**Background**

A maker of steel wheelchairs needs a right-hand elevating legrest for users who must keep one leg raised. It carries the calf on a pad and the foot on a folding footplate. An attendant sets it, often with one hand under the leg. It swings aside for transfers and lifts off for transport. The maker fabricates steel mobility equipment and will build 20,000 a year.

**Goals**

- Elevation: stepless over at least 70°, up to level. Raising needs no release; lowering does.
- Lowering and swing-away releases: one hand, at most 60 N, with the leg carried.
- Leg length: at least 90 mm of adjustment, in steps of 30 mm or less, without tools.
- Calf pad: three heights over at least 45 mm, without tools. It follows the calf's slope and swings at least 90° out of the way.
- Footplate: folds up at least 85° and stays where it is put.

**Constraints**

- User: up to 115 kg.
- Loads: 200 N on the pad with the leg level; 500 N on the footplate, along the leg, at any elevation. The chair will be tested to ISO 7176-8.
- Chair interface, from the axis of its upright 22.2 mm front post: two upright 9.5 mm pins, 79.4 mm apart in height, 32.5 mm outboard and 4 mm ahead. An 8 mm latch peg lies 12 mm behind the axis and 36 mm below the upper pin's shoulder, and ends 16 mm inboard.
- Reach inboard of the post's axis: at most 215 mm in use, so that a pair fits.
- Mass: at most 2.3 kg.
- Use outdoors and in vehicles, -20 to 50 °C.
- Factory cost: at most €35.
- Assembly is at a bench, with no hand fitting. Tooling must pay back within two years.

## Design

**What the leg does to the frame**

Three cases size the legrest.

- **Leg level, 200 N on the pad.** At its lowest setting the pad sits 247 mm from the knee pivot, so the knee must resist 200 × 0.247 = 49 Nm. The pad's middle is 96 mm inboard of the leg tube, which adds 19 Nm of twist.
- **500 N on the footplate, along the leg.** The foot sits about 90 mm inboard and 37 mm in front of the tube: 49 Nm of bending all the way up.
- **The same push with the leg level.** It tries to swing the legrest off the chair. The load is 122 mm from the hinge pins and the peg about 46 mm, so the latch holds 500 × 122 / 46 = 1.3 kN.

**Holding the knee at any angle**

A toothed sector at the knee is compact, but it works in steps, and at a 30 mm radius its teeth carry 49 / 0.03 = 1.6 kN. A prop from the leg to the hanger has a better lever. Pivoted 113 mm down the leg, with its other end on the hanger, 175 mm below the knee, its line passes 97 mm from the knee and it carries about 510 N.

The prop could be a lockable gas spring, but that would take a large share of the €35. A rack with 4 mm teeth would move the leg in steps of 2 to 4°. I choose a plain 8 mm rod gripped by a cam. It is stepless and uses bar, tube, sheet and one small moulded part.

The rod slides 143 mm through a guide on a rocking bracket, which turns the leg through 77°. A crimped collar stops it at the bottom, a pinned one at level. The rod runs 24 mm from the bracket's pivot, so it also bends: about 190 MPa at the guide's mouth (510 N × 18.9 mm / 50 mm³). Hardened C45 carries that and resists the cam's bite.

**A cam that grips harder under load**

The cam's rim is eccentric by 1.4 mm and meets the rod about 20 mm from its centre, a wedge angle of 1.4 / 20, or 4°. The leg's weight drags the cam tighter, and lifting the leg rolls it free. A groove with two flanks at 45° multiplies the grip by 1.4, so it needs a friction of roughly 0.05, plus something for the shaft's own drag. A steeper wedge would release more easily but could skid on an oily rod.

The cam is hardened 420 stainless steel, pinned to the release handle's shaft. Pulling the knob turns it 20° clear, and a torsion spring returns it. The knob stands on the outboard side, within an attendant's reach.

**Hanging on the chair**

The hanger is an upright of 22 × 1.7 mm steel tube with two 5 mm hinge plates. Their 10 mm holes are drilled in line after welding, because weld distortion would otherwise make them bind on 9.5 mm pins. With the leg down, the foot load puts about 1.1 kN on a pin: some 770 N sideways (500 × 122 / 79.4) and 800 N fore and aft.

The latch is a sprung lever with a separate steel catch inside it. The catch's arms run straight to the pivot screw, so the 1.3 kN bypasses the lever. A rubber bumper, squeezed 0.5 mm against the post, takes up the rattle.

**Length without tools**

A chromed 18 × 2.5 mm tube slides in the leg tube's 18.6 mm bore. A pinch bolt would need a spanner, so a snap button drops into one of five holes 25 mm apart. That gives 100 mm of travel and leaves 55 mm of overlap at full length. Two studs run in keyways and keep the button in line with its holes. Bending reaches about 140 MPa at the keyways (49 Nm / 350 mm³), well inside the 550 MPa of its 25CrMo4.

**A calf pad that moves but does not slip**

A friction clamp would need 19 Nm / (0.15 × 11 mm), nearly 12 kN of squeeze, to hold the pad's twist, and a tool to set it. Instead a 3 mm steel clamp wraps the tube, and one of its three notches, 26 mm apart, drops over a fixed pin. The pin carries 19 Nm / 12.7 mm = 1.5 kN. Swinging the pad half up frees the clamp to slide to another notch; swung up 110°, the pad is parked. A leaf spring gives drag.

The pad turns on a sleeve round an M8 bolt, and a squeezed rubber washer holds its tilt. With no preload left, the bolt's plain shank would see 200 N × 82 mm / 50 mm³ = 325 MPa, so it is class 8.8.

**The footplate**

The plate is glass-filled nylon with ribs underneath, which brings hub, tread and stop out of one mould. Its hub turns on a tube axle. A coil spring presses it against a thrust ring, and that friction holds any angle. When the plate is down, a saddle in its edge bears on the inner tube about 30 mm below the axle: 500 × 90 / 29.5 = 1.5 kN, or 3.4 kN when a user stands on the plate, so the saddle has 6.5 mm of plastic behind it. The heel corner at the plate's tip lies 6 mm lower than the rest, which makes room for the pad's clamp when the plate is folded.

**Making 20,000 a year**

- **Tubes** are sawn, coped and drilled. One 22 mm size serves the upright, the stub and, in a stronger steel, the leg; one 12 mm size, in two steels, serves the guide, the clamp's bush, the pad's sleeve and the crimped collar.
- **Sheet parts** come from progressive dies, with one thickness each and holes clear of the bends. The clamp is pressed to a U and then pierced.
- **Pins, studs and the knee rivet** are cold headed, so their heads stay modest.
- **The cam** is metal injection moulded, with draft and a slide for the groove.
- **Rod and handle** are bent soft, then hardened and plated.
- **Plastic parts** have near-even walls and, apart from the 3 mm thrust ring, draft; the footplate's hub needs a side core at each end, and its thicker stop and heel corner need longer packing.
- **Weldments** are jigged, with critical pivots finished after welding. This replaces hand fitting. On the leg's 25CrMo4 a second pulse tempers the projection welds.
- **Bought:** fasteners, spring pins, tube plugs, knee bushes, snap button, circlip, washers.

**Order of assembly**

1. Fit snap button, thrust ring, footplate, spring, washer, circlip and cap to the welded inner tube and axle.
2. Fit latch, bumper and plugs to the hanger.
3. Put cam and spring in the bracket, pass the handle through, pin the cam, and fit nut and knob.
4. Fit the rod to the leg, feed it through the guide, rivet the knee and pin the end collar.
5. Upholster the pad; fit clamp, leaf spring and pad.
6. Press the button and join the tubes.

**Check against the brief**

- **Elevation:** met, 77° up to level.
- **200 N on the pad:** to be tested. With the pin in an end notch, the end bridge of a clamp in S355 is estimated to reach yield at its surface at about this load. That leaves no margin, so the clamp is S700MC, which yields at 700 / 355 = 2 times the load; a bridge over 2 mm wider would foul the snap button.
- **500 N on the footplate:** tubes met at about 140 MPa; knee joint, snap button, hub, saddle and latch to be tested.
- **ISO 7176-8:** to be tested with the chair. A user's whole weight on one plate, 1,130 N, would bring leg and inner tubes of S355 to yield, because the leg leans forward even when right down, and a hub with walls of 3 to 3.5 mm and a 4.5 mm stop to their strength. People do stand on footplates, so both tubes are 25CrMo4, drawn and stress-relieved to yield at 550 MPa or more, 1.5 times as much. The hub's walls are 4 to 4.5 mm and the stop is 6.5 mm, about 1.3 and 1.4 times as thick. Welding softens the leg beside the rod's sleeve, where it bends hard, so the test must prove that spot too.
- **Releases at 60 N:** missed at the latch, to be tested at the knob. The knob should be light with the leg carried, but may need about 150 N with 200 N left on the pad. The latch's short tail may exceed 60 N on a dry peg unless the legrest is pressed home first. It must be longer; a pull test will size it.
- **Length:** met, 100 mm in 25 mm steps.
- **Pad:** heights met, 52 mm over three; swing met, 110°. It follows the calf, but in the top notch the rod leaves only 10° of tilt toward it. The slope that users need there is still to be worked out; if it is more, pad or rod must move.
- **Footplate fold:** met when lengthened, not yet shown at the shortest length. It folds 89° when lengthened. At the shortest length the pad's clamp would stop a flat plate at 83°, hence the lowered heel corner. The hexagon of the clamp's nut can reach 31.5 mm inboard of the leg's axis and the heel corner lies 29 mm from the axle's, so the plate stops 2.5 / 175, or 0.8°, short of upright. Less its 4° of camber, it has then folded 85.2°. That leaves about 0.6 mm to spare at the nut, to be measured on the first mouldings, but the play of clamp and inner tube, 0.35 and 0.3 mm to a side, can use it up. A thinner nut or a lower heel corner must win it back. Holding by friction is to be tested.
- **Inboard reach:** met, about 194 mm. The knob stands about 80 mm outboard, the price of easy reach. Safety is missed there: a doorpost pushing the knob back would free the cam and drop the leg. Its arm must hang below the shaft, where that push tightens the cam. A one-piece handle of that shape would strike the lock's bracket on its way through the sleeve, so a separate arm or another order of assembly has to be worked out. Backing up reverses the push, so the rear wheel must stand farther out than the knob; check that, and room for the caster, on the chair.
- **Mass:** missed narrowly, estimated at 2.39 kg. The thick hinge plates and separate catch cost weight, and the stronger footplate about 13 g. The new knob arm and latch tail may add more: will the buyer accept a heavier legrest?
- **Outdoor use, -20 to 50 °C:** to be tested, in vehicles too, and with the nylon moist and at 50 °C, when it is weakest; steel is coated, plated or stainless. That includes the two spring pins, which would rust if they were only oiled.
- **Chair interface:** met, with 10 mm holes 79.4 mm apart for the pins and a 9 × 10 mm window in the catch for the 8 mm peg.
- **No hand fitting:** to be tested on the first batch.
- **Cost and tooling payback:** not costed. The plain rod and cam, shared tube sizes and die-made sheet parts serve it; the stronger steels of clamp and tubes cost more. Parts, assembly and tools must be priced against the €35 and the two years before release.

**To do next**

The model that follows has neither the new knob arm nor the longer latch tail. All three steps hold up its release.

1. Load clamp, tubes, hub and stop to failure, to prove their margins.
2. Redraw knob arm and latch, win back the footplate's fold, settle the pad's tilt, and check clearances, also on the chair.
3. Weigh and price the result, and put its mass to the buyer.

design.py (build123d, millimetres) builds the pieces and their assembly, and ends with product, the parts list, where each made piece names the folder of its shop programs. Its other words: bodies: what moves as one, the first standing still; joins: how the copies of a body hold; joints: a tree, each at 0 in the pose drawn; after: joints that move first; holds_by: the pair that keeps a setting, or hand, or load; flexible: thin and springy; stops: copies that meet at the end of a range; loops: pins that close a linkage; springs: their two ends; order: each copy with the way it comes from, and how far; show: about six seconds of the product at work; stands: false if it is held, hung or bolted down; mounted: what a wall, door or bench holds; comes_out: pulls right out; part_of: the larger machine; carries: the load of its use; yearly: how many are made in a year; spec: the ratings, loads, sizes and flows of such a product; turn: leaves its place by turning; aside: pushed off its place meanwhile. Part 1 of 2:

FILE: design.py
"""Swing-away elevating legrest for a steel wheelchair, right hand, fully raised.

+x is inboard, +y is down in use, +z is toward the chair.
"""
from math import acos, asin, atan2, cos, degrees, hypot, radians, sin, sqrt, tan

from build123d import *


# Leg
TUBE_D, TUBE_WALL = 22, 1.7  # leg tube, upright and stub
KNEE_Z = 460
LEG_LENGTH = 400  # knee to the tube's end
COPE_BACK = 4  # a coped tube ends this far short of the other's axis
BOSS_LENGTH = 22
BUSH_BORE, BUSH_D, BUSH_LENGTH, BUSH_FLANGE = 8, 10, 10, (15, 1)
RIVET_D, RIVET_HEAD, RIVET_TAIL = 7.95, (13, 2), (9, 1.2)  # head and tail: across, high
RIVET_NECK, NECK_HOLE = 6, 6.1  # the rivet's shoulder keeps the fork from closing
PIVOT_HOLE = 8.2
ROD_PIVOT, INDEX_AT, STUD_AT = 113, 221, 386  # from the knee
ROD_SLEEVE_LENGTH = 21
INDEX_D, INDEX_H, INDEX_STEM, INDEX_DIMPLE = 9, 3, 6.5, (6, 0.6)
STUD_FLAT, STUD_DOME = (12, 1.8), (9, 1.5)  # heads: across, high
STUD_D, STUD_LENGTH = 3.8, 3

# Hanger
UPRIGHT_Z, UPRIGHT_TOP = 500, -15
UPRIGHT_LENGTH = 200
FORK_GAP, FORK_T = 24.4, 2.5
FORK_W, FORK_TIP = 30, 21  # its width at the upright and at its tips
FORK_R = 10.5  # two bends with a short flat between them
STUB_Y = 30
STUB_REACH, BUMPER_T, BUMPER_STEM, BUMPER_HOLE = 26, 3, 10, 12  # latched, the chair's 7/8 inch post squeezes the bumper by 0.5
PLUG_RISE, PLUG_STEM = 4, 11
HINGE_T = 5
HINGE_HOLE, HINGE_AT = 10, (-32.5, 35.5)  # for the chair's 3/8 inch swing-away pins
HINGE_SPACING = 79.4  # standard 3 1/8 inch pin spacing
UPPER_PLATE = [(-11, -9, 1), (-11, 22, 2), (-30.5, 47, 5), (-44, 38, 8), (-12.5, -9, 0.5)]
LOWER_PLATE = [(16.5, -16.5, 16), (16.5, 9, 15), (-2, 28, 6), (-15, 27, 3), (-16, 38.5, 3), (-23, 40.5, 3),
               (-30, 47, 6), (-47, 39, 9), (-15, -16.5, 5)]
SLEEVE_D, SLEEVE_BORE = 12, 8.4  # one size of tube for the rod guide, bush and pad sleeve
HANDLE_SLEEVE_LENGTH = 25

# Swing-away latch; the lever's outline runs along it from its pivot, and out from its web
# Off the chair it is sprung right in; the chair's post holds it 17 degrees open, and 25 degrees clear the peg
LATCH_X, LATCH_Z = 15.5, 507
LATCH_Y = 68
LEVER_T, LEVER_R, LEVER_WEB = 1.5, 1.5, 8.5
LEVER_HOLE, CATCH_SCREW = 4.2, (31, 16.5)
LEVER_SIDE = [(-15, 0), (-15, 7.9, 1), (-9, 7.9, 6), (0, 14, 2), (3.8, 21, 1.5), (8.5, 21, 1.5), (14, 16.65, 2),
              (58.5, 26.5, 1), (58.5, 20, 1), (36, 14, 3), (34.5, 7.5, 8), (29, 3.2, 1), (29, 0)]
LATCH_OPEN = 28
POST_D, POST_LENGTH, POST_NECK, POST_NECK_LENGTH = 12, 10, 7.5, 8.4
CATCH_LEAN, CATCH_OFFSET = 13, 6  # the catch's outline runs along it from its screw, and in from its face
CATCH_GAP, CATCH_BUSH_D, CATCH_EYE = 19, 6, 4.8
CATCH_BACK, CATCH_FRONT, CATCH_RIB, TONGUE_W = 22, 23, 7.5, 15.5
CATCH_REACH, CATCH_TIP, CATCH_FLARE, CATCH_R = 30, 6.5, 15, 3
WINDOW_AT, WINDOW = 12, (9, 10, 4)  # takes the chair's 8 mm latch peg, which stands 5 inboard of its post
LATCH_WIRE, LATCH_COIL_R, LATCH_PITCH, LATCH_TURNS, LATCH_LEGS = 1.4, 4.8, 1.45, 4, (9, 13)

# Elevation lock; its outlines run forward along the rod from the handle's shaft, and up
LOCK_Y = 175
ROD_D, ROD_X, ROD_BEND_R, ROD_THREAD = 8, 21, 10, 10
ROD_OFFSET = 24  # from the shaft
COLLAR_LENGTH, SPRING_PIN_D, SPRING_PIN_LENGTH = 10, 3, 14
END_COLLAR_D, END_COLLAR_BORE = 14, 8.2
GUIDE_BACK, GUIDE_FRONT = 18, 44
GUIDE_WINDOW = (27, 5.5)  # length and depth
BRACKET_T, BRACKET_R, BRACKET_GAP, BRACKET_BOSS, BRACKET_FRONT = 2, 2, 12, 7.5, 26
EAR_AT, EAR_LOW, EAR_HIGH, EAR_REACH = 29, 7, 22, 14.5
CAM_THROW, CAM_BITE, RELEASE = 1.4, 0.04, 20  # the eccentric takes up 0.7 before the handle meets the guide
CAM_GROOVE_R, CAM_FLANK = 4.2, 45  # two hollow flanks wedge the rod, so it locks at a friction of 0.1
CAM_GROOVE_AT, CAM_RELIEF = 4.7, (3, 4.7)  # the relief between the flanks: width, and depth from the rod's axis
CAM_RIM, CAM_ARC, CAM_W, CAM_T = (15.5, 22.5), (-110, -52), 9, 5  # the rim's radii, ends and width, and the web
CAM_HUB, CAM_BORE, CAM_HEEL, CAM_PIN_ANGLE, CAM_PIN_DEPTH = (14, 11.6), 8.1, 17, 34, 14.5
CAM_WIRE, CAM_COIL_R, CAM_PITCH, CAM_TURNS = 1.3, 8.5, 1.4, 3
HOOK_AT, HOOK_LENGTH, HOOK_R = -12, 5.5, 2.6
HANDLE_R, HANDLE_U, HANDLE_DIP = 11, 28.5, 9  # the U-bend: radius, where it starts, its lean toward the rod
HANDLE_CORNER, ARM_BEND, ARM_TURN, ARM_LENGTH = -30, 55, 59, 56
KNOB_AT, KNOB_BASE, KNOB_BALL, KNOB_LENGTH = 26, 18, 27, 38  # length: to the ball's centre

# Calf rest
CLAMP_T, CLAMP_BORE, CLAMP_LENGTH = 3, 22.7, 80
NOTCH_PITCH, NOTCH_W, NOTCH_END, LONG_SLOT, LONG_SLOT_AT = 26, 10, 4, (3.5, 9.3, 11), 45
CLAMP_ARM = [(-40, 17, 6), (-14, 27.5, 6), (14, 27.5, 6), (40, 17, 6)]
PAD_SWING = 110
BOLT_Y = 18.5
LEAF_T, LEAF_W, LEAF_R = 0.8, 22, 4
PAD_SLEEVE_LENGTH, PAD_HOLE = 59, 12.3
DRAG_D, DRAG_T, DRAG_SQUEEZE = 20, 4, 0.8  # the rubber washer that holds the tilt
SPACER_SPAN, SPACER_BACK, SPACER_WALL = 38, 9, 2.5
SPACER_RIDGE, SPACER_SLOPE = 10, 25  # its back slopes both ways and clears the lock when the leg is right down
PEG_D, PEG_LENGTH, PEG_AT, PEG_HOLE = 4, 2.5, 16.5, 4.5  # keys the spacer to the clamp's arm
PAD_PLATE_T, PAD_PLATE_W, PAD_PLATE_LENGTH, PAD_EAR_W, PAD_SCREWS = 2.5, 45, 64, 24, 44
PAD_SCREW_HOLE = 5.5
PAD_X, PAD_W, PAD_LENGTH, PAD_ARC, PAD_CORNER = 96, 154, 246, 92, 14
PAD_BACK, SHELL_T, RIM_T, RIM_H = -1.5, 1.6, 2.5, 11
SHELL_RIB, SHELL_RIB_X, SHELL_RIB_PITCH, SHELL_RIBS = (2, 60), -35, 4, 3  # carry the board over the pad plate
DRAIN_D, DRAIN_AT = 4, 116
BOARD_Z, BOARD_T, TEE_HOLE, FOAM_T = 4, 6, 6.5, 19
COVER_T, COVER_WRAP, SHOULDER = 1, 16, 28
STAPLES = [(side * 66, y, 90) for side in (-1, 1) for y in (-65, -22, 22, 65)] + \
          [(x, end * y, -end * turn) for end in (-1, 1) for x, y, turn in ((-40, 100, -30), (0, 111, 0), (40, 100, 30))]

# Footrest; the footplate's outlines are about its axle
INNER_D = 18
INNER_WALL, AXLE_WALL = 2.5, 2
INNER_LENGTH, LENGTH_STEP, LENGTH_HOLES = 215, 25, 5
BUTTON_Z, BUTTON_HOLE, LENGTH_HOLE = 168, 6.3, 6.5  # the snap button and its row of holes, on the leg's underside
BUTTON_D, BUTTON_STAND, BUTTON_LEAF = 6, 4, (34, 7, 0.5)  # leaf: length, width, thickness
KEYWAY_FROM, KEYWAY_W, KEYWAY_DEPTH = 71, 4, 1.4  # the studs run in them and keep the button in line with its holes
AXLE_Z, CAMBER, FOLD = 37.5, 4, 89.3
SADDLE, SADDLE_R, SADDLE_WALL = 1.2, 9.2, 6.5  # how deep the inner tube lies in the footplate's edge, and the wall behind it
HUB_R, HUB_BORE, HUB_START, HUB_LENGTH, HUB_BLEND, HUB_SPOT = 19.5, 30, 12, 72, 12, 1.5
HUB_SKIN = 4  # the walls between hub and plate
STEP_FROM, STEP_EDGE, STEP_FLOOR = 136, -8, -29  # the heel corner at the tip lies lower and clears the pad's clamp when folded
PLATE_TOP, PLATE_BOTTOM, PLATE_TIP, PLATE_SKIN = -23, -36, 192, 3
PLATE_FRONT, PLATE_REAR, TAPER_FROM, TIP_INSET, TIP_RISE = -112, 38, 148, 16, (120, 4)
TREAD_H, TREADS = 1.5, [(0, 7, 57, 177), (19, 17, 57, 177), (38, 7, 59, 177), (52, 7, 61, 159)]  # off the middle, width, start, end
RIB_T, RIBS_Y, SHORT_RIBS_Y, RIBS_X = 2.4, (9, 0, -12, -22, -36, -52, -68, -84), (22, -98), (38, 80, 125)
BEARING_BORE, BEARING_D, HUB_RIBS = 18.3, 23, 8  # the hub bears on the axle
RECESS_D, RECESSES = 25, (2, 15.2)  # for the axle's weld and for the spring
FOOT_WIRE, FOOT_SPRING_D, FOOT_WASHER, FOOT_PLAY = 2.2, 23.5, (30, 19, 3), 0.8
CIRCLIP_T, CIRCLIP_GROOVE, AXLE_END = 1.2, (17, 1.3), 2.5  # DIN 471 for an 18 shaft
CAP_D, CAP_RIM, CAP_RISE, CAP_WALL = 34, 1.5, 10, 1.5
CAP_STEM, CAP_SLIT, BARB_AT, BARB_W, BARB_H, BARB_HOLE = 22, 5, 17, 4.5, 0.7, 7
DRAFT, RIB_DRAFT = 1, 0.6
RUBBER_GRIP = 0.8  # interference of knob and bumper

WASHER_T = 1.6  # ISO 7089, M6 and M8

# Sizes that follow from those above
TUBE_R, TUBE_BORE = TUBE_D / 2, TUBE_D - 2 * TUBE_WALL
ROD_Y = TUBE_R + SLEEVE_D / 2
LOCK_Z = UPRIGHT_Z - TUBE_R - SLEEVE_D / 2
GUIDE_OFFSET = ROD_OFFSET - (SLEEVE_BORE - ROD_D) / 2  # the cam keeps the rod on the guide's far wall
BRACKET_PIVOT = GUIDE_OFFSET + SLEEVE_D / 2 + BRACKET_T
BRACKET_SHELF = BRACKET_T + SLEEVE_D
BRACKET_SIDE = [(-GUIDE_BACK, 0), (-GUIDE_BACK, BRACKET_SHELF, 1), (-BRACKET_BOSS, BRACKET_SHELF, 1.5),
                (-BRACKET_BOSS, BRACKET_PIVOT + BRACKET_BOSS, 7), (BRACKET_BOSS, BRACKET_PIVOT + BRACKET_BOSS, 7),
                (BRACKET_BOSS, BRACKET_SHELF, 2), (BRACKET_FRONT + 0.5, BRACKET_SHELF, 1.5), (BRACKET_FRONT + 0.5, EAR_HIGH, 1.5),
                (EAR_AT, EAR_HIGH), (EAR_AT, EAR_LOW), (BRACKET_FRONT, EAR_LOW, 1.5), (BRACKET_FRONT, 0)]
CAM_X = ROD_X + CAM_GROOVE_AT - CAM_T / 2
ROD_SPAN = hypot(LOCK_Y - ROD_Y, LOCK_Z - KNEE_Z + ROD_PIVOT)
ROD_REACH = sqrt(ROD_SPAN ** 2 - ROD_OFFSET ** 2)
ROD_ANGLE = degrees(asin((LOCK_Y - ROD_Y) / ROD_SPAN) + asin(ROD_OFFSET / ROD_SPAN))
END_COLLAR_AT = ROD_REACH + GUIDE_BACK + 0.1
ROD_LENGTH = END_COLLAR_AT + COLLAR_LENGTH + 2
ROD_SHOULDER = TUBE_R - ROD_SLEEVE_LENGTH - 0.3
SHORTEST = GUIDE_FRONT + COLLAR_LENGTH + ROD_BEND_R
ROD_STROKE = ROD_REACH - SHORTEST  # lowers the leg through 77 degrees
HANDLE_SLEEVE_END = ROD_X - BRACKET_GAP / 2 - BRACKET_T - 0.3
HANDLE_SHOULDER = HANDLE_SLEEVE_END - HANDLE_SLEEVE_LENGTH - 0.3
RIVET_GRIP = FORK_GAP + 2 * FORK_T
FORK_LENGTH = FORK_T + TUBE_R + UPRIGHT_Z - KNEE_Z
FORK_HALF = [(FORK_W / 2, 0), (FORK_W / 2, FORK_T + TUBE_R + 3, 10), (FORK_TIP / 2, FORK_LENGTH + TUBE_R, 10)]
FORK_SIDE = [(-x, *rest) for x, *rest in FORK_HALF] + FORK_HALF[::-1]
CLAMP_R = CLAMP_BORE / 2 + CLAMP_T
CALF_Z = KNEE_Z - INDEX_AT - NOTCH_PITCH
NOTCHES = (-NOTCH_PITCH, 0, NOTCH_PITCH)
LEAF_FOOT, LEAF_CRADLE = TUBE_R + LEAF_T / 2, BOLT_Y - SLEEVE_D / 2 - LEAF_T / 2
LEAF_HALF = [(31, LEAF_FOOT + 1.4), (26, LEAF_FOOT - 0.2), (7, LEAF_CRADLE + 2.5)]
LEAF_LINE = [(-x, z) for x, z in LEAF_HALF] + [(0, LEAF_CRADLE - 0.6)] + LEAF_HALF[::-1]
LEAF_RADII = [LEAF_R + LEAF_T / 2] * 2 + [SLEEVE_D / 2 + LEAF_T / 2] + [LEAF_R + LEAF_T / 2] * 2
PAD_PLATE_X = CLAMP_R + PAD_SLEEVE_LENGTH - PAD_PLATE_W / 2
SPACER_LENGTH = PAD_SLEEVE_LENGTH - PAD_PLATE_W - DRAG_T + DRAG_SQUEEZE
PAD_PIVOT = BOLT_Y - PAD_BACK
PAD_EAR = [(-PAD_EAR_W / 2, 0), (-PAD_EAR_W / 2, PAD_PIVOT + 11, 11), (PAD_EAR_W / 2, PAD_PIVOT + 11, 11), (PAD_EAR_W / 2, 0)]
PAD_BASE_EDGE = PAD_PLATE_W / 2 - 2 * PAD_PLATE_T - 2
PAD_BASE = [(-PAD_PLATE_LENGTH / 2, PAD_BASE_EDGE, 8), (-PAD_EAR_W / 2, PAD_BASE_EDGE, 1.5), (-PAD_EAR_W / 2, PAD_BASE_EDGE + 2),
            (PAD_EAR_W / 2, PAD_BASE_EDGE + 2), (PAD_EAR_W / 2, PAD_BASE_EDGE, 1.5), (PAD_PLATE_LENGTH / 2, PAD_BASE_EDGE, 8)]
PAD_HOLES = [(PAD_PLATE_X - PAD_X, side * PAD_SCREWS / 2) for side in (-1, 1)]
BOARD_INSET = RIM_T + COVER_T + 0.3
LEG_HOLES = [KNEE_Z - BUTTON_Z - (LENGTH_HOLE - BUTTON_D) / 2 + k * LENGTH_STEP for k in range(LENGTH_HOLES)]  # the button hangs on its hole's edge
BUTTON_SEAT = sqrt((INNER_D - 2 * INNER_WALL) ** 2 - BUTTON_LEAF[1] ** 2) / 2 - 0.02  # the leaf's edges bear on the bore
EXTENSION = (LENGTH_HOLES - 1) * LENGTH_STEP
HUB_END = HUB_START + HUB_LENGTH
FOOT_SPRING_LENGTH = RECESSES[1] + FOOT_PLAY
CIRCLIP_AT = HUB_END + FOOT_PLAY + FOOT_WASHER[2]
AXLE_LENGTH = CIRCLIP_AT + CIRCLIP_T + AXLE_END
BARB_HOLE_AT = AXLE_LENGTH - BARB_AT - sqrt(BARB_HOLE ** 2 - BARB_W ** 2) / 2 + 0.3
PLATE_STOP = INNER_D / 2 / cos(radians(CAMBER)) + PLATE_BOTTOM * tan(radians(CAMBER)) - SADDLE
SADDLE_X = INNER_D / 2 - SADDLE_R + PLATE_TOP * tan(radians(CAMBER))
LATCH_SPLAY = degrees(asin((LEVER_WEB - LEVER_T - LATCH_WIRE / 2 - LATCH_COIL_R) / LATCH_LEGS[1])) + 0.5
LATCH_LEAN = 6.6  # of the leg on the upright
CATCH_W = CATCH_GAP + 2 * LEVER_T
LEVER_GAP = CATCH_W + 0.3
CATCH_PIVOT = Vector(-CATCH_SCREW[0], CATCH_SCREW[1] - LEVER_WEB).rotate(Axis.Z, CATCH_LEAN) + (0, CATCH_OFFSET)
CATCH_EDGE = [(CATCH_PIVOT.X - CATCH_EYE, CATCH_PIVOT.Y + CATCH_EYE, 4.5), (0, CATCH_OFFSET + CATCH_EYE, 10), (7, CATCH_RIB, 10), (CATCH_FRONT, CATCH_RIB, 3)]
CATCH_SIDE = [(-CATCH_BACK, 0), (-CATCH_BACK, LEVER_R + LEVER_T, 0.5), (CATCH_PIVOT.X - CATCH_EYE, LEVER_R + LEVER_T, 3.8), *CATCH_EDGE, (CATCH_FRONT, 0)]

UP = (Align.CENTER, Align.CENTER, Align.MIN)
DOWN = (Align.CENTER, Align.CENTER, Align.MAX)


def radial(r, angle):
    return Vector(r * cos(radians(angle)), r * sin(radians(angle)))


def level(way):
    """A spring's legs leave its coil square to the axis."""
    return Vector(way.X, way.Y).normalized()


def outline(corners):
    """A face through corners (x, y) or (x, y, radius)."""
    with BuildSketch() as face:
        with BuildLine():
            FilletPolyline([c[:2] for c in corners], radius=[c[2] if len(c) > 2 else 0 for c in corners], close=True)
        make_face()
    return face.sketch


def tube(d, bore, length):
    with BuildPart() as part:
        with BuildSketch():
            Circle(d / 2)
            Circle(bore / 2, mode=Mode.SUBTRACT)
        extrude(amount=length)
    return part.part


def turned(profile):
    """A body of revolution from corners (r, z) or (r, z, radius)."""
    with BuildPart() as part:
        with BuildSketch(Plane.XZ):
            add(outline(profile))
        revolve(axis=Axis.Z)
    return part.part


def coped_tube(d, bore, length):
    """A tube along +z that sits on one of its own size, which lies along x."""
    with BuildPart() as part:
        with Locations((0, 0, COPE_BACK)):
            add(tube(d, bore, length - COPE_BACK))
        Cylinder(d / 2, 2 * d, rotation=(0, 90, 0), mode=Mode.SUBTRACT)
    return part.part


def channel(side, gap, t, r, holes, hole_d):
    """A U of sheet along x with its web on z = 0; side is the cheeks' outline in x and z."""
    with BuildPart() as part:
        with BuildSketch(Plane.YZ):
            add(outline([(-gap / 2 - t, 0, r + t), (gap / 2 + t, 0, r + t), (gap / 2 + t, 99), (gap / 2, 99),
                         (gap / 2, t, r), (-gap / 2, t, r), (-gap / 2, 99), (-gap / 2 - t, 99)]))
        extrude(amount=99, both=True)
        with BuildSketch(Plane.XZ):
            add(outline(side))
            with Locations(holes):
                Circle(hole_d / 2, mode=Mode.SUBTRACT)
        extrude(amount=gap, both=True, mode=Mode.INTERSECT)
    return part.part


def wire(path, d):
    """Round stock along a path."""
    with BuildPart() as part:
        with BuildSketch(Plane(path @ 0, z_dir=path % 0)):
            Circle(d / 2)
        sweep(path=path)
    return part.part


# Hanger

def make_upright():
    return tube(TUBE_D, TUBE_BORE, UPRIGHT_LENGTH)


def make_stub():
    return coped_tube(TUBE_D, TUBE_BORE, STUB_REACH)


def make_knee_fork():
    with BuildPart() as fork:
        add(channel(FORK_SIDE, FORK_GAP, FORK_T, FORK_R, [(0, FORK_LENGTH)], NECK_HOLE))
        with Locations(Plane.XZ * Pos(0, FORK_LENGTH)):
            Cylinder(PIVOT_HOLE / 2, FORK_GAP, align=UP, mode=Mode.SUBTRACT)
    return fork.part


def make_upper_hinge_plate():
    with BuildPart() as plate:
        with BuildSketch():
            add(outline(UPPER_PLATE))
            with Locations(HINGE_AT):
                Circle(HINGE_HOLE / 2, mode=Mode.SUBTRACT)
        extrude(amount=HINGE_T)
    return plate.part

def make_lower_hinge_plate():
    with BuildPart() as plate:
        with BuildSketch():
            add(outline(LOWER_PLATE))
            Circle(TUBE_R + 0.1, mode=Mode.SUBTRACT)
            with Locations(HINGE_AT):
                Circle(HINGE_HOLE / 2, mode=Mode.SUBTRACT)
        extrude(amount=HINGE_T)
    return plate.part


def make_handle_sleeve():
    return tube(SLEEVE_D, PIVOT_HOLE, HANDLE_SLEEVE_LENGTH)


POST = [(0, POST_LENGTH), (POST_D / 2, POST_LENGTH, 0.5), (POST_D / 2, 0, 0.5), (POST_NECK / 2, 0, 0.3), (POST_NECK / 2, -POST_NECK_LENGTH), (0, -POST_NECK_LENGTH)]


def make_latch_post():
    with BuildPart() as post:
        add(turned(POST))
        Hole(LEVER_HOLE / 2)
    return post.part


def make_bumper():
    with BuildPart() as bumper:
        Cylinder(TUBE_R, BUMPER_T, align=UP)
        fillet(bumper.edges().sort_by(Axis.Z)[-1], 1.5)
        with Locations(Rot(180, 0, 0)):
            add(tube(TUBE_BORE + RUBBER_GRIP, BUMPER_HOLE, BUMPER_STEM))
        chamfer(bumper.faces().sort_by(Axis.Z)[0].outer_wire().edges(), 1)
    return bumper.part


# Latch

def make_latch_lever():
    return channel(LEVER_SIDE, LEVER_GAP, LEVER_T, LEVER_R, [(0, LEVER_WEB), CATCH_SCREW], LEVER_HOLE)

def make_latch_catch():
    """A channel inside the lever; its arms carry the peg's pull straight to the pivot screw."""
    half = TONGUE_W / 2
    with BuildPart() as catch:
        with BuildSketch():
            add(outline([(CATCH_FRONT, -half), (CATCH_REACH, -half), (CATCH_REACH, half), (CATCH_FRONT, half)]))
        extrude(amount=LEVER_T)
        bend = Axis((CATCH_REACH, 0, LEVER_T + CATCH_R), (0, -1, 0))
        revolve(catch.faces().sort_by(Axis.X)[-1], bend, CATCH_FLARE)
        with BuildSketch(Plane(Vertex(CATCH_REACH, 0, 0).rotate(bend, CATCH_FLARE).center()).rotated((0, -CATCH_FLARE, 0))):  # the lead-in
            add(outline([(0, -half), (CATCH_TIP, -half, 5), (CATCH_TIP, half, 5), (0, half)]))
        extrude(amount=LEVER_T)
        add(channel(CATCH_SIDE, CATCH_GAP, LEVER_T, LEVER_R, [CATCH_PIVOT, (0, CATCH_OFFSET)], LEVER_HOLE))
        with BuildSketch(), Locations((WINDOW_AT, 0)):
            RectangleRounded(*WINDOW)
        extrude(amount=LEVER_T, mode=Mode.SUBTRACT)
    return catch.part


def make_catch_bush():
    return tube(CATCH_BUSH_D, LEVER_HOLE, CATCH_GAP)


def latch_spring_path():
    turns = LATCH_TURNS + (180 - LATCH_SPLAY + LATCH_LEAN) / 360
    with BuildLine() as path:
        coil = Helix(LATCH_PITCH, turns * LATCH_PITCH, LATCH_COIL_R)
        Line(coil @ 0 - level(coil % 0) * LATCH_LEGS[0], coil @ 0)
        Line(coil @ 1, coil @ 1 + level(coil % 1) * LATCH_LEGS[1])
    return path.wire()


def make_latch_spring():
    return wire(latch_spring_path(), LATCH_WIRE)


# Elevation lock

def make_lock_bracket():
    inside, outside = BRACKET_GAP / 2, BRACKET_GAP / 2 + BRACKET_T
    face = EAR_AT + BRACKET_R
    with BuildPart() as ear:
        with BuildSketch(Plane.XY.offset(EAR_LOW)):
            add(outline([(EAR_AT - 1, inside), (face + BRACKET_T, inside, BRACKET_R + BRACKET_T), (face + BRACKET_T, EAR_REACH),
                         (face, EAR_REACH), (face, outside, BRACKET_R), (EAR_AT - 1, outside)]))
        extrude(amount=EAR_HIGH - EAR_LOW)
        fillet(ear.faces().sort_by(Axis.Y)[-1].edges().filter_by(Axis.X), 3)
    with BuildPart() as bracket:
        add(channel(BRACKET_SIDE, BRACKET_GAP, BRACKET_T, BRACKET_R, [(0, BRACKET_PIVOT)], PIVOT_HOLE))
        add(ear.part)
        mirror(ear.part, Plane.XZ)
    return bracket.part


def make_rod_guide():
    with BuildPart() as guide:
        with Locations(Location((-GUIDE_BACK, 0, 0), (0, 90, 0))):
            add(tube(SLEEVE_D, SLEEVE_BORE, GUIDE_BACK + GUIDE_FRONT))
        with Locations((CAM_THROW, 0, SLEEVE_D / 2)):
            Box(GUIDE_WINDOW[0], 2 * SLEEVE_D, GUIDE_WINDOW[1], align=DOWN, mode=Mode.SUBTRACT)
    return guide.part


def cam_groove(far):
    """The room for the rod in the cam's rim, out to the radius far; its axis lies ahead of the shaft."""
    shift = radial(CAM_GROOVE_R - ROD_D / 2, CAM_FLANK)
    with BuildSketch() as section:
        for side, mode in ((1, Mode.ADD), (-1, Mode.INTERSECT)):
            with Locations((shift.X, side * shift.Y)):
                Circle(CAM_GROOVE_R, mode=mode)
        with Locations((CAM_RELIEF[0] / 2 - CAM_RELIEF[1], 0)):
            Circle(CAM_RELIEF[0] / 2)
        with Locations((CAM_RIM[1] - ROD_OFFSET, 0)):
            Rectangle(far - CAM_RIM[1], ROD_D, align=(Align.MIN, Align.CENTER))
    with BuildPart() as groove:
        with BuildSketch(Pos(CAM_THROW, 0) * Rot(0, 0, CAM_ARC[0] - 2) * Plane.XZ.location), Locations((ROD_OFFSET + CAM_BITE, CAM_GROOVE_AT)):
            add(section.sketch)
        revolve(axis=Axis((CAM_THROW, 0, 0), (0, 0, 1)), revolution_arc=CAM_ARC[1] - CAM_ARC[0] + 4)
    return groove.part


def moulded_cam():
    """Hub, web and grooved rim; the spring lies beside the web, and the heel lands on the guide at full release."""
    centre = Vector(CAM_THROW, 0)
    heel, root = (Vector(-back, BRACKET_SHELF - BRACKET_PIVOT).rotate(Axis.Z, -RELEASE) for back in (CAM_HEEL, 0))
    keel, nose = (centre + radial(CAM_RIM[0] + 1.5, angle) for angle in (sum(CAM_ARC) / 2, CAM_ARC[1] - 4))
    with BuildPart() as cam:
        with BuildSketch():
            add(outline([(5, 1), (-2, 5), (heel.X, heel.Y + 4, 2), (heel.X, heel.Y, 2), (root.X, root.Y), (keel.X, keel.Y), (nose.X, nose.Y)]))
        extrude(amount=CAM_T, taper=RIB_DRAFT)
        with BuildSketch() as rim, Locations(centre):
            Circle(CAM_RIM[1])
            Circle(CAM_RIM[0], mode=Mode.SUBTRACT)
            Polygon((0, 0), *[radial(2 * CAM_RIM[1], angle) for angle in CAM_ARC], align=None, mode=Mode.INTERSECT)
            fillet(rim.vertices(), 1)
        extrude(amount=CAM_W, taper=RIB_DRAFT)
        for length in (CAM_GROOVE_AT + CAM_HUB[1] / 2, CAM_GROOVE_AT - CAM_HUB[1] / 2):
            with BuildSketch():
                Circle(CAM_HUB[0] / 2)
            extrude(amount=length, taper=RIB_DRAFT)
        add(cam_groove(ROD_OFFSET + ROD_D), mode=Mode.SUBTRACT)
        Hole(CAM_BORE / 2)
    return cam.part


CAM_PIN_HOLE = Plane(radial(CAM_HUB[0] / 2, CAM_PIN_ANGLE) + (0, 0, CAM_T / 2), z_dir=radial(1, CAM_PIN_ANGLE))


def make_cam():
    with BuildPart() as cam:
        add(moulded_cam())
        with Locations(CAM_PIN_HOLE):
            Hole(SPRING_PIN_D / 2, CAM_PIN_DEPTH)
    return cam.part


def cam_spring_path():
    with BuildLine() as path:
        coil = Helix(CAM_PITCH, (CAM_TURNS + CAM_SPRING_EXTRA / 360) * CAM_PITCH, CAM_COIL_R, lefthand=True)
        corner = coil @ 0 - level(coil % 0) * CAM_LEGS[0]
        FilletPolyline(corner - (0, 0, HOOK_LENGTH), corner, coil @ 0, radius=HOOK_R)
        Line(coil @ 1, coil @ 1 + level(coil % 1) * CAM_LEGS[1])
    return path.wire()


def make_cam_spring():
    return wire(cam_spring_path(), CAM_WIRE)


HOOK = Vector(HOOK_AT, BRACKET_SHELF + CAM_WIRE / 2 - BRACKET_PIVOT)
CAM_LEGS = (sqrt(HOOK.length ** 2 - CAM_COIL_R ** 2), 22)
CAM_SPRING_START = degrees(atan2(HOOK.Y, HOOK.X) + acos(CAM_COIL_R / HOOK.length))
CAM_SPRING_EXTRA = degrees(asin((CAM_COIL_R + (ROD_D + CAM_WIRE) / 2) / (2 * HANDLE_R))) - HANDLE_DIP - 90 - CAM_SPRING_START
ARM_WAY = Vector(sin(radians(ARM_BEND)) * cos(radians(ARM_TURN)), -cos(radians(ARM_BEND)), sin(radians(ARM_BEND)) * sin(radians(ARM_TURN)))
ARM_CORNER = Vector(2 * HANDLE_R, HANDLE_CORNER, 0)
CAM_PIN_WAY = Vector(cos(radians(CAM_PIN_ANGLE + HANDLE_DIP)), 0, sin(radians(CAM_PIN_ANGLE + HANDLE_DIP)))


def make_release_handle():
    with BuildLine() as path:
        shaft = Line((0, HANDLE_SHOULDER), (0, HANDLE_U))
        u = JernArc(shaft @ 1, shaft % 1, HANDLE_R, -180)
        FilletPolyline(u @ 1, ARM_CORNER, ARM_CORNER + ARM_WAY * ARM_LENGTH, radius=HANDLE_R)
    with BuildPart() as handle:
        add(wire(path.wire(), ROD_D))
        with BuildSketch(Plane.XZ.offset(-HANDLE_SHOULDER)):
            Circle(3)  # M6
        extrude(amount=ROD_THREAD)
        with Locations(Plane((0, CAM_X, 0), z_dir=CAM_PIN_WAY)):
            Cylinder(SPRING_PIN_D / 2, 2 * ROD_D, mode=Mode.SUBTRACT)
    return handle.part


def make_knob():
    waist = radial(KNOB_BALL / 2, -18) + (0, KNOB_LENGTH)
    with BuildPart() as knob:
        with BuildSketch(Plane.XZ):
            with BuildLine():
                FilletPolyline((0, 0), (KNOB_BASE / 2, 0), waist, radius=2)
                RadiusArc(waist, (0, KNOB_LENGTH + KNOB_BALL / 2), -KNOB_BALL / 2)
                Line((0, KNOB_LENGTH + KNOB_BALL / 2), (0, 0))
            make_face()
        revolve(axis=Axis.Z)
        Cylinder((ROD_D - RUBBER_GRIP) / 2, ARM_LENGTH - KNOB_AT, align=UP, mode=Mode.SUBTRACT)
    return knob.part


def make_support_rod():
    with BuildLine() as path:
        FilletPolyline((ROD_SHOULDER, 0, 0), (ROD_X, 0, 0), (ROD_X, 0, ROD_LENGTH), radius=ROD_BEND_R)
    with BuildPart() as rod:
        add(wire(path.wire(), ROD_D))
        with BuildSketch(Plane.YZ.offset(ROD_SHOULDER)):
            Circle(3)  # M6
        extrude(amount=-ROD_THREAD)
        with Locations((ROD_X, 0, END_COLLAR_AT + COLLAR_LENGTH / 2)):
            Cylinder(SPRING_PIN_D / 2, 2 * ROD_D, rotation=(0, 90, 0), mode=Mode.SUBTRACT)
    return rod.part


def make_rod_collar():
    """As crimped onto the rod."""
    return tube(round(sqrt(SLEEVE_D ** 2 - SLEEVE_BORE ** 2 + ROD_D ** 2), 1), ROD_D, COLLAR_LENGTH)


def make_end_collar():
    with BuildPart() as collar:
        add(tube(END_COLLAR_D, END_COLLAR_BORE, COLLAR_LENGTH))
        with Locations((0, 0, COLLAR_LENGTH / 2)):
            Cylinder(SPRING_PIN_D / 2, 2 * SLEEVE_D, rotation=(0, 90, 0), mode=Mode.SUBTRACT)
    return collar.part


# Leg

def make_leg_tube():
    with BuildPart() as leg:
        add(coped_tube(TUBE_D, TUBE_BORE, LEG_LENGTH))
        with Locations(Plane.YZ * Pos(0, STUD_AT)):
            Cylinder(STUD_D / 2 + 0.05, 2 * TUBE_D, mode=Mode.SUBTRACT)
        with Locations((0, 0, INDEX_AT)):
            Cylinder(INDEX_STEM / 2 + 0.05, TUBE_D, rotation=(-90, 0, 0), align=UP, mode=Mode.SUBTRACT)
        with Locations([Plane.XZ * Pos(0, at) for at in LEG_HOLES]):
            Cylinder(LENGTH_HOLE / 2, TUBE_D, align=UP, mode=Mode.SUBTRACT)
    return leg.part


def make_rod_sleeve():
    return tube(SLEEVE_D, PIVOT_HOLE, ROD_SLEEVE_LENGTH)


STUD_STEM = [(STUD_D / 2, 0), (STUD_D / 2, -STUD_LENGTH, 0.3), (0, -STUD_LENGTH)]
FLAT_STUD = [(0, STUD_FLAT[1]), (STUD_FLAT[0] / 2, STUD_FLAT[1], 0.5), (STUD_FLAT[0] / 2, 0), *STUD_STEM]
DOMED_STUD = [(0, STUD_DOME[1]), (STUD_DOME[0] / 4, STUD_DOME[1], 9), (STUD_DOME[0] / 2, 0.6, 0.3), (STUD_DOME[0] / 2, 0), *STUD_STEM]


def make_flat_stud():
    return turned(FLAT_STUD)


def make_domed_stud():
    return turned(DOMED_STUD)


def make_knee_boss():
    return tube(TUBE_D, BUSH_D, BOSS_LENGTH)


def rivet_profile(length):
    shoulder = FORK_T - RIVET_GRIP
    return [(0, RIVET_HEAD[1]), (RIVET_HEAD[0] / 2, RIVET_HEAD[1], 1), (RIVET_HEAD[0] / 2, 0), (RIVET_D / 2, 0), (RIVET_D / 2, shoulder, 0.3),
            (RIVET_NECK / 2, shoulder), (RIVET_NECK / 2, -length), (0, -length)]


def make_knee_rivet():
    with BuildPart() as rivet:
        add(turned(rivet_profile(RIVET_GRIP)))
        with Locations((0, 0, -RIVET_GRIP)):
            Cylinder(RIVET_TAIL[0] / 2, RIVET_TAIL[1], align=DOWN)
        fillet(rivet.edges().sort_by(Axis.Z)[0], 0.6)
    return rivet.part


INDEX = [(0, INDEX_H - INDEX_DIMPLE[1]), (INDEX_DIMPLE[0] / 2 - 0.2, INDEX_H - INDEX_DIMPLE[1]), (INDEX_DIMPLE[0] / 2, INDEX_H),
         (INDEX_D / 2, INDEX_H, 0.5), (INDEX_D / 2, 0), (INDEX_STEM / 2, 0), (INDEX_STEM / 2, -TUBE_WALL), (0, -TUBE_WALL)]


def make_index_pin():
    return turned(INDEX)


# Calf rest

def clamp_section(width):
    with BuildSketch(Plane.YZ) as section, Locations((0, TUBE_D)):
        SlotCenterToCenter(2 * TUBE_D, width, rotation=90)
    return section.sketch


def clamp_comb(end, far):
    """The ends of the three notches and half of the long slot, as one punch cuts them."""
    half, near = NOTCH_W / 2, LONG_SLOT[0]
    teeth = [corner for x in NOTCHES for corner in ((x - half, near, 0.5), (x - half, -end - half, half - 0.1),
                                                    (x + half, -end - half, half - 0.1), (x + half, near, 0.5))]
    return [(NOTCHES[0] - half, far), *teeth[1:-1], (NOTCHES[-1] + half, far)]


CROWN_COMB, SIDE_COMB = clamp_comb(0, LONG_SLOT[1]), clamp_comb(NOTCH_END, LONG_SLOT[2])


def make_calf_clamp():
    """The tube lies along x; three notches run from the crown round to +y, and a long slot joins them."""
    with BuildPart() as clamp:
        extrude(clamp_section(2 * CLAMP_R), amount=CLAMP_LENGTH / 2, both=True)
        extrude(clamp_section(CLAMP_BORE), amount=CLAMP_LENGTH / 2, both=True, mode=Mode.SUBTRACT)
        with BuildSketch(Plane.XZ):
            add(outline([(-CLAMP_LENGTH / 2, -TUBE_D), *CLAMP_ARM, (CLAMP_LENGTH / 2, -TUBE_D)]))
            with Locations((0, BOLT_Y)):
                Circle(SLEEVE_BORE / 2, mode=Mode.SUBTRACT)
        extrude(amount=TUBE_D, both=True, mode=Mode.INTERSECT)
        with BuildSketch(Plane.XY):
            add(outline(CROWN_COMB))
        extrude(amount=-TUBE_D, mode=Mode.SUBTRACT)
        with BuildSketch(Plane.XZ.rotated((180, 0, 0))):
            add(outline(SIDE_COMB))
            with Locations((PEG_AT, -BOLT_Y)):
                Circle(PEG_HOLE / 2)
        extrude(amount=TUBE_D, mode=Mode.SUBTRACT)
    return clamp.part


def make_leaf_spring():
    with BuildPart() as leaf:
        with BuildSketch(Plane.XZ):
            with BuildLine():
                FilletPolyline(LEAF_LINE, radius=LEAF_RADII)
            trace(line_width=LEAF_T)
        extrude(amount=LEAF_W / 2, both=True)
    return leaf.part


def make_clamp_bush():
    return tube(SLEEVE_D, SLEEVE_BORE, CLAMP_BORE)


def make_pad_sleeve():
    return tube(SLEEVE_D, SLEEVE_BORE, PAD_SLEEVE_LENGTH)


def spacer_outline(inset):
    half, back = SPACER_SPAN / 2, SPACER_BACK - inset
    ridge = SPACER_RIDGE / 2 - inset * tan(radians(SPACER_SLOPE / 2))
    eave = Vector(ridge, back) + radial(half, -SPACER_SLOPE)
    with BuildSketch() as face:
        Circle(half - inset)
        Polygon((-half, -back), (half, -back), eave, (ridge, back), (-ridge, back), (-eave.X, eave.Y), align=None, mode=Mode.INTERSECT)
    return face.sketch


def make_pad_spacer():
    """Its peg stands in a hole of the clamp's arm and keeps it from turning with the pad."""
    groove, floor = PAD_HOLE / 2, SPACER_BACK - SPACER_WALL
    with BuildPart() as spacer:
        with BuildSketch() as body:
            add(spacer_outline(0))
            fillet(body.vertices(), 3)
        extrude(amount=SPACER_LENGTH, taper=RIB_DRAFT)
        with BuildSketch(Plane.XY.offset(SPACER_WALL)) as pockets:
            add(spacer_outline(SPACER_WALL))
            Rectangle(2 * (groove + SPACER_WALL), SPACER_SPAN, mode=Mode.SUBTRACT)
            fillet(pockets.vertices(), 1)
            add(outline([(-groove, -SPACER_SPAN / 2), (groove, -SPACER_SPAN / 2), (groove, floor, 2), (-groove, floor, 2)]))
        extrude(amount=SPACER_LENGTH, taper=-RIB_DRAFT, mode=Mode.SUBTRACT)
        with BuildSketch(Plane.XY.offset(SPACER_LENGTH + PEG_LENGTH)), Locations((PEG_AT, 0)):
            Circle(PEG_D / 2)
        extrude(amount=-SPACER_LENGTH - PEG_LENGTH, taper=-RIB_DRAFT)
        Hole(groove)
    return spacer.part

def make_pad_plate():
    with BuildPart() as plate:
        add(channel(PAD_EAR, PAD_PLATE_W - 2 * PAD_PLATE_T, PAD_PLATE_T, PAD_PLATE_T, [(0, PAD_PIVOT)], PAD_HOLE))
        with BuildSketch():
            add(outline(PAD_BASE + [(-x, -y, *r) for x, y, *r in PAD_BASE]))
        extrude(amount=PAD_PLATE_T)
        with GridLocations(PAD_SCREWS, 0, 2, 1):
            Hole(PAD_SCREW_HOLE / 2)
    return plate.part


def pad_outline(inset, corner=None):
    with BuildSketch() as face:
        Rectangle(PAD_W - 2 * inset, PAD_LENGTH - 2 * PAD_ARC)
        with GridLocations(0, PAD_LENGTH - 2 * PAD_ARC, 1, 2):
            Circle(PAD_ARC - inset)
        Rectangle(PAD_W - 2 * inset, 2 * PAD_LENGTH, mode=Mode.INTERSECT)
        fillet([v for v in face.vertices() if abs(abs(v.X) - PAD_W / 2 + inset) < 0.01 and abs(v.Y) > PAD_LENGTH / 4], corner or PAD_CORNER - inset)
    return face.sketch


def cushion(skin):
    """The foam's shape, grown by skin."""
    with BuildPart() as part:
        for angle in (0, 18, 36, 54, 72, 90):
            inset = BOARD_INSET + SHOULDER - (SHOULDER + skin) * cos(radians(angle))
            with BuildSketch(Plane.XY.offset(BOARD_Z + BOARD_T + (FOAM_T + skin) * sin(radians(angle)))):
                add(pad_outline(inset, PAD_CORNER - BOARD_INSET + skin + angle / 6))
        loft()
    return part.part

def make_pad_shell():
    with BuildPart() as shell:
        with BuildSketch(Plane.XY.offset(RIM_H)):
            add(pad_outline(0))
        extrude(amount=-RIM_H, taper=DRAFT)
        fillet(shell.faces().sort_by(Axis.Z)[0].edges(), 3)
        with BuildSketch(Plane.XY.offset(RIM_H)):
            add(pad_outline(RIM_T))
        extrude(amount=SHELL_T - RIM_H, taper=DRAFT, mode=Mode.SUBTRACT)
        fillet(shell.faces().sort_by(Axis.Z)[-1].edges(), 1)
        with BuildSketch(Plane.XY.offset(SHELL_T)), Locations(PAD_HOLES):
            Circle(6)
        extrude(amount=BOARD_Z - SHELL_T)
        with BuildSketch(Plane.XY.offset(SHELL_T)), Locations((SHELL_RIB_X, 0)), GridLocations(SHELL_RIB_PITCH, 0, SHELL_RIBS, 1):
            Rectangle(*SHELL_RIB)
        extrude(amount=BOARD_Z - SHELL_T)
        with Locations(PAD_HOLES):
            Hole(TEE_HOLE / 2 + 0.25)
        with GridLocations(0, 2 * DRAIN_AT, 1, 2):
            Hole(DRAIN_D / 2)
    return shell.part


def make_pad_board():
    with BuildPart() as board:
        with BuildSketch(Plane.XY.offset(BOARD_Z)):
            add(pad_outline(BOARD_INSET))
            with Locations(PAD_HOLES):
                Circle(TEE_HOLE / 2, mode=Mode.SUBTRACT)
        extrude(amount=BOARD_T)
    return board.part


def make_pad_foam():
    return cushion(0)


def make_pad_cover():
    with BuildPart() as hem:  # pulled round the board and stapled
        with BuildSketch(Plane.XY.offset(BOARD_Z - COVER_T)):
            add(pad_outline(BOARD_INSET - COVER_T))
            add(pad_outline(BOARD_INSET + COVER_WRAP, 5), mode=Mode.SUBTRACT)
        extrude(amount=BOARD_T + COVER_T)
        fillet(hem.faces().sort_by(Axis.Z)[0].outer_wire().edges(), COVER_T)
        with BuildSketch(Plane.XY.offset(BOARD_Z)):
            add(pad_outline(BOARD_INSET))
        extrude(amount=BOARD_T, mode=Mode.SUBTRACT)
    with BuildPart() as cover:
        add(cushion(COVER_T))
        add(cushion(0), mode=Mode.SUBTRACT)
        add(hem.part)
    return cover.part


# Footrest

def make_inner_tube():
    with BuildPart() as inner:
        add(tube(INNER_D, INNER_D - 2 * INNER_WALL, INNER_LENGTH))
        with Locations((0, 0, BUTTON_Z)):
            Cylinder(BUTTON_HOLE / 2, INNER_D, rotation=(-90, 0, 0), align=UP, mode=Mode.SUBTRACT)
        for side in (-1, 1):
            with BuildSketch(Plane.YZ.offset(side * INNER_D / 2)):
                SlotCenterPoint((0, INNER_LENGTH), (0, KEYWAY_FROM), KEYWAY_W)
            extrude(amount=KEYWAY_DEPTH, both=True, mode=Mode.SUBTRACT)
    return inner.part


def make_axle():
    with BuildPart() as axle:
        add(coped_tube(INNER_D, INNER_D - 2 * AXLE_WALL, AXLE_LENGTH))
        with Locations((0, 0, BARB_HOLE_AT)):
            Cylinder(BARB_HOLE / 2, 2 * INNER_D, rotation=(0, 90, 0), mode=Mode.SUBTRACT)
        with Locations((0, 0, AXLE_LENGTH - AXLE_END - CIRCLIP_GROOVE[1])):
            add(tube(2 * INNER_D, *CIRCLIP_GROOVE), mode=Mode.SUBTRACT)
    return axle.part


def hub_profile(inset):
    r, lean = HUB_R - inset, tan(radians(DRAFT))
    return outline([(-r + PLATE_BOTTOM * lean, PLATE_BOTTOM), (-r, 0), (r, 0), (r - PLATE_TOP * lean, PLATE_TOP - inset, HUB_BLEND + inset),
                    (2 * HUB_R, PLATE_TOP - inset), (2 * HUB_R, PLATE_BOTTOM)])


def plate_plan(inset):
    stop, tip, front, rear = PLATE_STOP + inset, PLATE_TIP - inset, PLATE_FRONT + inset, PLATE_REAR - inset
    return outline([(stop, front, 14 - inset), (TAPER_FROM, front, 30), (tip, front + TIP_INSET, 5), (tip, rear - TIP_INSET, 5),
                    (TAPER_FROM, rear, 30), (stop, rear, 14 - inset)])


def make_footplate():
    middle, skirt = -HUB_START - HUB_LENGTH / 2, HUB_LENGTH + 2 * HUB_SPOT
    bottom = Plane.XY.offset(PLATE_BOTTOM)
    with BuildPart() as hub:
        with BuildSketch(Plane.XZ.offset(-middle)):
            add(hub_profile(0))
            Circle(HUB_R)
        extrude(amount=skirt, both=True)
        with BuildSketch(bottom), Locations((0, middle)):
            Rectangle(PLATE_TIP, skirt)
        extrude(amount=HUB_R - PLATE_BOTTOM + 1, taper=DRAFT, mode=Mode.INTERSECT)
        ends = hub.faces().sort_by(Axis.Y)
        fillet([e for end in (ends[0], ends[-1]) for e in end.edges() if e.center().Z > PLATE_TOP - 1 and e.center().X < 2 * HUB_R - 0.1], 1.5)
    with BuildPart() as room:  # the ribbed underside
        with BuildSketch(bottom):
            add(plate_plan(PLATE_SKIN + 0.6))
        extrude(amount=PLATE_TOP - PLATE_SKIN - PLATE_BOTTOM, taper=DRAFT)
        with BuildSketch(Plane.XZ.offset(-middle)):
            add(hub_profile(HUB_SKIN))
            Circle(HUB_R, mode=Mode.SUBTRACT)
        extrude(amount=HUB_LENGTH / 2, both=True)
        with BuildSketch(bottom):
            Rectangle(4 * PLATE_TIP, 2 * PLATE_TIP)
            with Locations([(0, y) for y in RIBS_Y]):
                Rectangle(4 * PLATE_TIP, RIB_T, mode=Mode.SUBTRACT)
            with Locations([(0, y) for y in SHORT_RIBS_Y]):
                Rectangle(2 * RIBS_X[-1], RIB_T, mode=Mode.SUBTRACT)
            with Locations([(x, 0) for x in RIBS_X]):
                Rectangle(RIB_T, 2 * PLATE_TIP, mode=Mode.SUBTRACT)
            with Locations((SADDLE_X + SADDLE_WALL, 0)):
                Circle(SADDLE_R, mode=Mode.SUBTRACT)
            with Locations((STEP_FROM - PLATE_SKIN, RIBS_Y[2])):  # solid under the lowered corner
                Rectangle(4 * PLATE_TIP, 2 * PLATE_TIP, align=(Align.MIN, Align.MIN), mode=Mode.SUBTRACT)
        extrude(amount=-PLATE_BOTTOM, taper=RIB_DRAFT, mode=Mode.INTERSECT)
    with BuildPart() as plate:
        with BuildSketch(bottom):
            add(plate_plan(0))
        extrude(amount=PLATE_TOP - PLATE_BOTTOM, taper=CAMBER)
        fillet(plate.faces().sort_by(Axis.Z)[-1].edges(), 1.5)
        with BuildSketch(Plane.XY.offset(PLATE_TOP)):
            for off, width, start, end in TREADS:
                with Locations([((start + end) / 2, (PLATE_FRONT + PLATE_REAR) / 2 + y) for y in {-off, off}]):
                    RectangleRounded(end - start, width, 2.5)
        extrude(amount=TREAD_H, taper=30)
        add(hub.part)
        add(room.part, mode=Mode.SUBTRACT)
        with BuildSketch(Plane.XZ):
            Polygon((TIP_RISE[0], PLATE_BOTTOM), (PLATE_TIP, PLATE_BOTTOM), (PLATE_TIP, PLATE_BOTTOM + TIP_RISE[1]), align=None)
        extrude(amount=PLATE_TIP, both=True, mode=Mode.SUBTRACT)
        with BuildSketch(Plane.XY.offset(STEP_FLOOR)), Locations((STEP_FROM, STEP_EDGE)):
            RectangleRounded(PLATE_TIP, PLATE_TIP, 6, align=(Align.MIN, Align.MIN))
        extrude(amount=-STEP_FLOOR, taper=-DRAFT, mode=Mode.SUBTRACT)
        with Locations(Location((SADDLE_X, 0, PLATE_TOP), (0, DRAFT, 0))):  # the saddle meets the inner tube at its top, and lies flat on it under load
            Cylinder(SADDLE_R, 2 * (PLATE_TOP - PLATE_BOTTOM + 1), mode=Mode.SUBTRACT)
        add([at * hub_core(recess, 2 * HUB_SPOT) for at, recess in zip(HUB_ENDS, RECESSES)], mode=Mode.SUBTRACT)
    return plate.part


HUB_ENDS = [Plane((0, -HUB_START, 0), x_dir=(0, 0, -1), z_dir=(0, -1, 0)).location,
            Plane((0, -HUB_END, 0), x_dir=(0, 0, -1), z_dir=(0, 1, 0)).location]


def hub_core(recess, outside):
    """Half the hub's bore, with a recess at its mouth and the pockets between its ribs."""
    half, lean = HUB_LENGTH / 2, tan(radians(RIB_DRAFT))
    with BuildPart() as core:
        Cone(BEARING_BORE / 2 + half * lean, BEARING_BORE / 2, half, align=UP)
        Cone(RECESS_D / 2, RECESS_D / 2 - recess * lean, recess, align=UP)
        with BuildSketch() as pockets:
            Circle(HUB_BORE / 2)
            Circle(BEARING_D / 2, mode=Mode.SUBTRACT)
            with PolarLocations(HUB_BORE / 2, HUB_RIBS):
                Rectangle(HUB_BORE / 2, RIB_T, mode=Mode.SUBTRACT)
        extrude(amount=half - RIB_T / 2, taper=RIB_DRAFT)
        Cylinder(CAP_D / 2 + 0.3, outside, align=DOWN)
    return core.part


def make_thrust_ring():
    """It lies round the axle's weld, between the hub and the inner tube."""
    return tube(CAP_D, RECESS_D, HUB_START - INNER_D / 2)


def make_footplate_spring():
    """It presses the hub against the thrust ring, so the plate stays at any angle."""
    return tube(FOOT_SPRING_D, FOOT_SPRING_D - 2 * FOOT_WIRE, FOOT_SPRING_LENGTH)


def make_end_cap():
    """A trim over the circlip; two barbs on its slit stem snap into a cross hole of the axle."""
    stem, lean = INNER_D / 2 - AXLE_WALL, CAP_STEM * tan(radians(RIB_DRAFT))
    crown, top = CAP_RISE - CAP_RIM, CAP_RISE - CAP_WALL - 0.5
    dome = (CAP_D ** 2 / 4 + crown ** 2) / (2 * crown)
    with BuildPart() as cap:
        with BuildSketch(Plane.XZ):
            with Locations((0, CAP_RISE - dome)):
                Circle(dome)
                Circle(dome - CAP_WALL, mode=Mode.SUBTRACT)
            Rectangle(CAP_D / 2, CAP_D, align=(Align.MIN, Align.MIN), mode=Mode.INTERSECT)
            Polygon((stem - CAP_WALL, top), (stem - CAP_WALL + 1.5 * lean, -CAP_STEM), (stem - lean - 0.5, -CAP_STEM), (stem - lean, 2 - CAP_STEM),
                    (stem, 0), (stem + 0.8, 0), (stem + 1, top - 0.2), align=None)
        revolve(axis=Axis.Z)
        with BuildSketch(Plane.XY.offset(-1)):
            Rectangle(CAP_D, CAP_SLIT)
        extrude(amount=-CAP_STEM, taper=-RIB_DRAFT, mode=Mode.SUBTRACT)
        with BuildSketch(Plane.YZ):
            barb = Polygon((stem - 0.7, -BARB_AT), (stem + BARB_H, -BARB_AT), (stem - 0.7, -BARB_AT - 4), align=None)
            mirror(barb, Plane.YZ)
        extrude(amount=BARB_W / 2, both=True)
    return cap.part


# Bought parts

def hexagon(af, height):
    with BuildPart() as part:
        with BuildSketch():
            RegularPolygon(af / 2, 6, major_radius=False)
        extrude(amount=height)
        with BuildSketch(Plane.XZ):
            Polygon((0, 0), (af / 2, 0), (af, af / 3), (af, height + 0.01), (0, height + 0.01), align=None)
        revolve(axis=Axis.Z, mode=Mode.INTERSECT)
        with Locations((0, 0, height)):
            Cone(af / 2 + 1.7 * height, af / 2, height, align=DOWN, mode=Mode.INTERSECT)
    return part.part


def make_lock_nut(d, af, body, height):  # ISO 10511 M4, ISO 7040 M6 and M8
    with BuildPart() as nut:
        Cylinder(0.47 * af, height, align=UP)
        fillet(nut.edges().sort_by(Axis.Z)[-1], 0.07 * af)
        add(hexagon(af, body))
        Hole(d / 2)
    return nut.part


def make_cap_nut():  # DIN 986 M6
    with BuildPart() as nut:
        Cylinder(4.7, 7.5, align=UP)
        fillet(nut.edges().sort_by(Axis.Z)[-1], 0.7)
        add(hexagon(10, 5.2))
        with Locations((0, 0, 8.2)):
            Sphere(3.8)
        Cylinder(3, 9, align=UP, mode=Mode.SUBTRACT)
    return nut.part
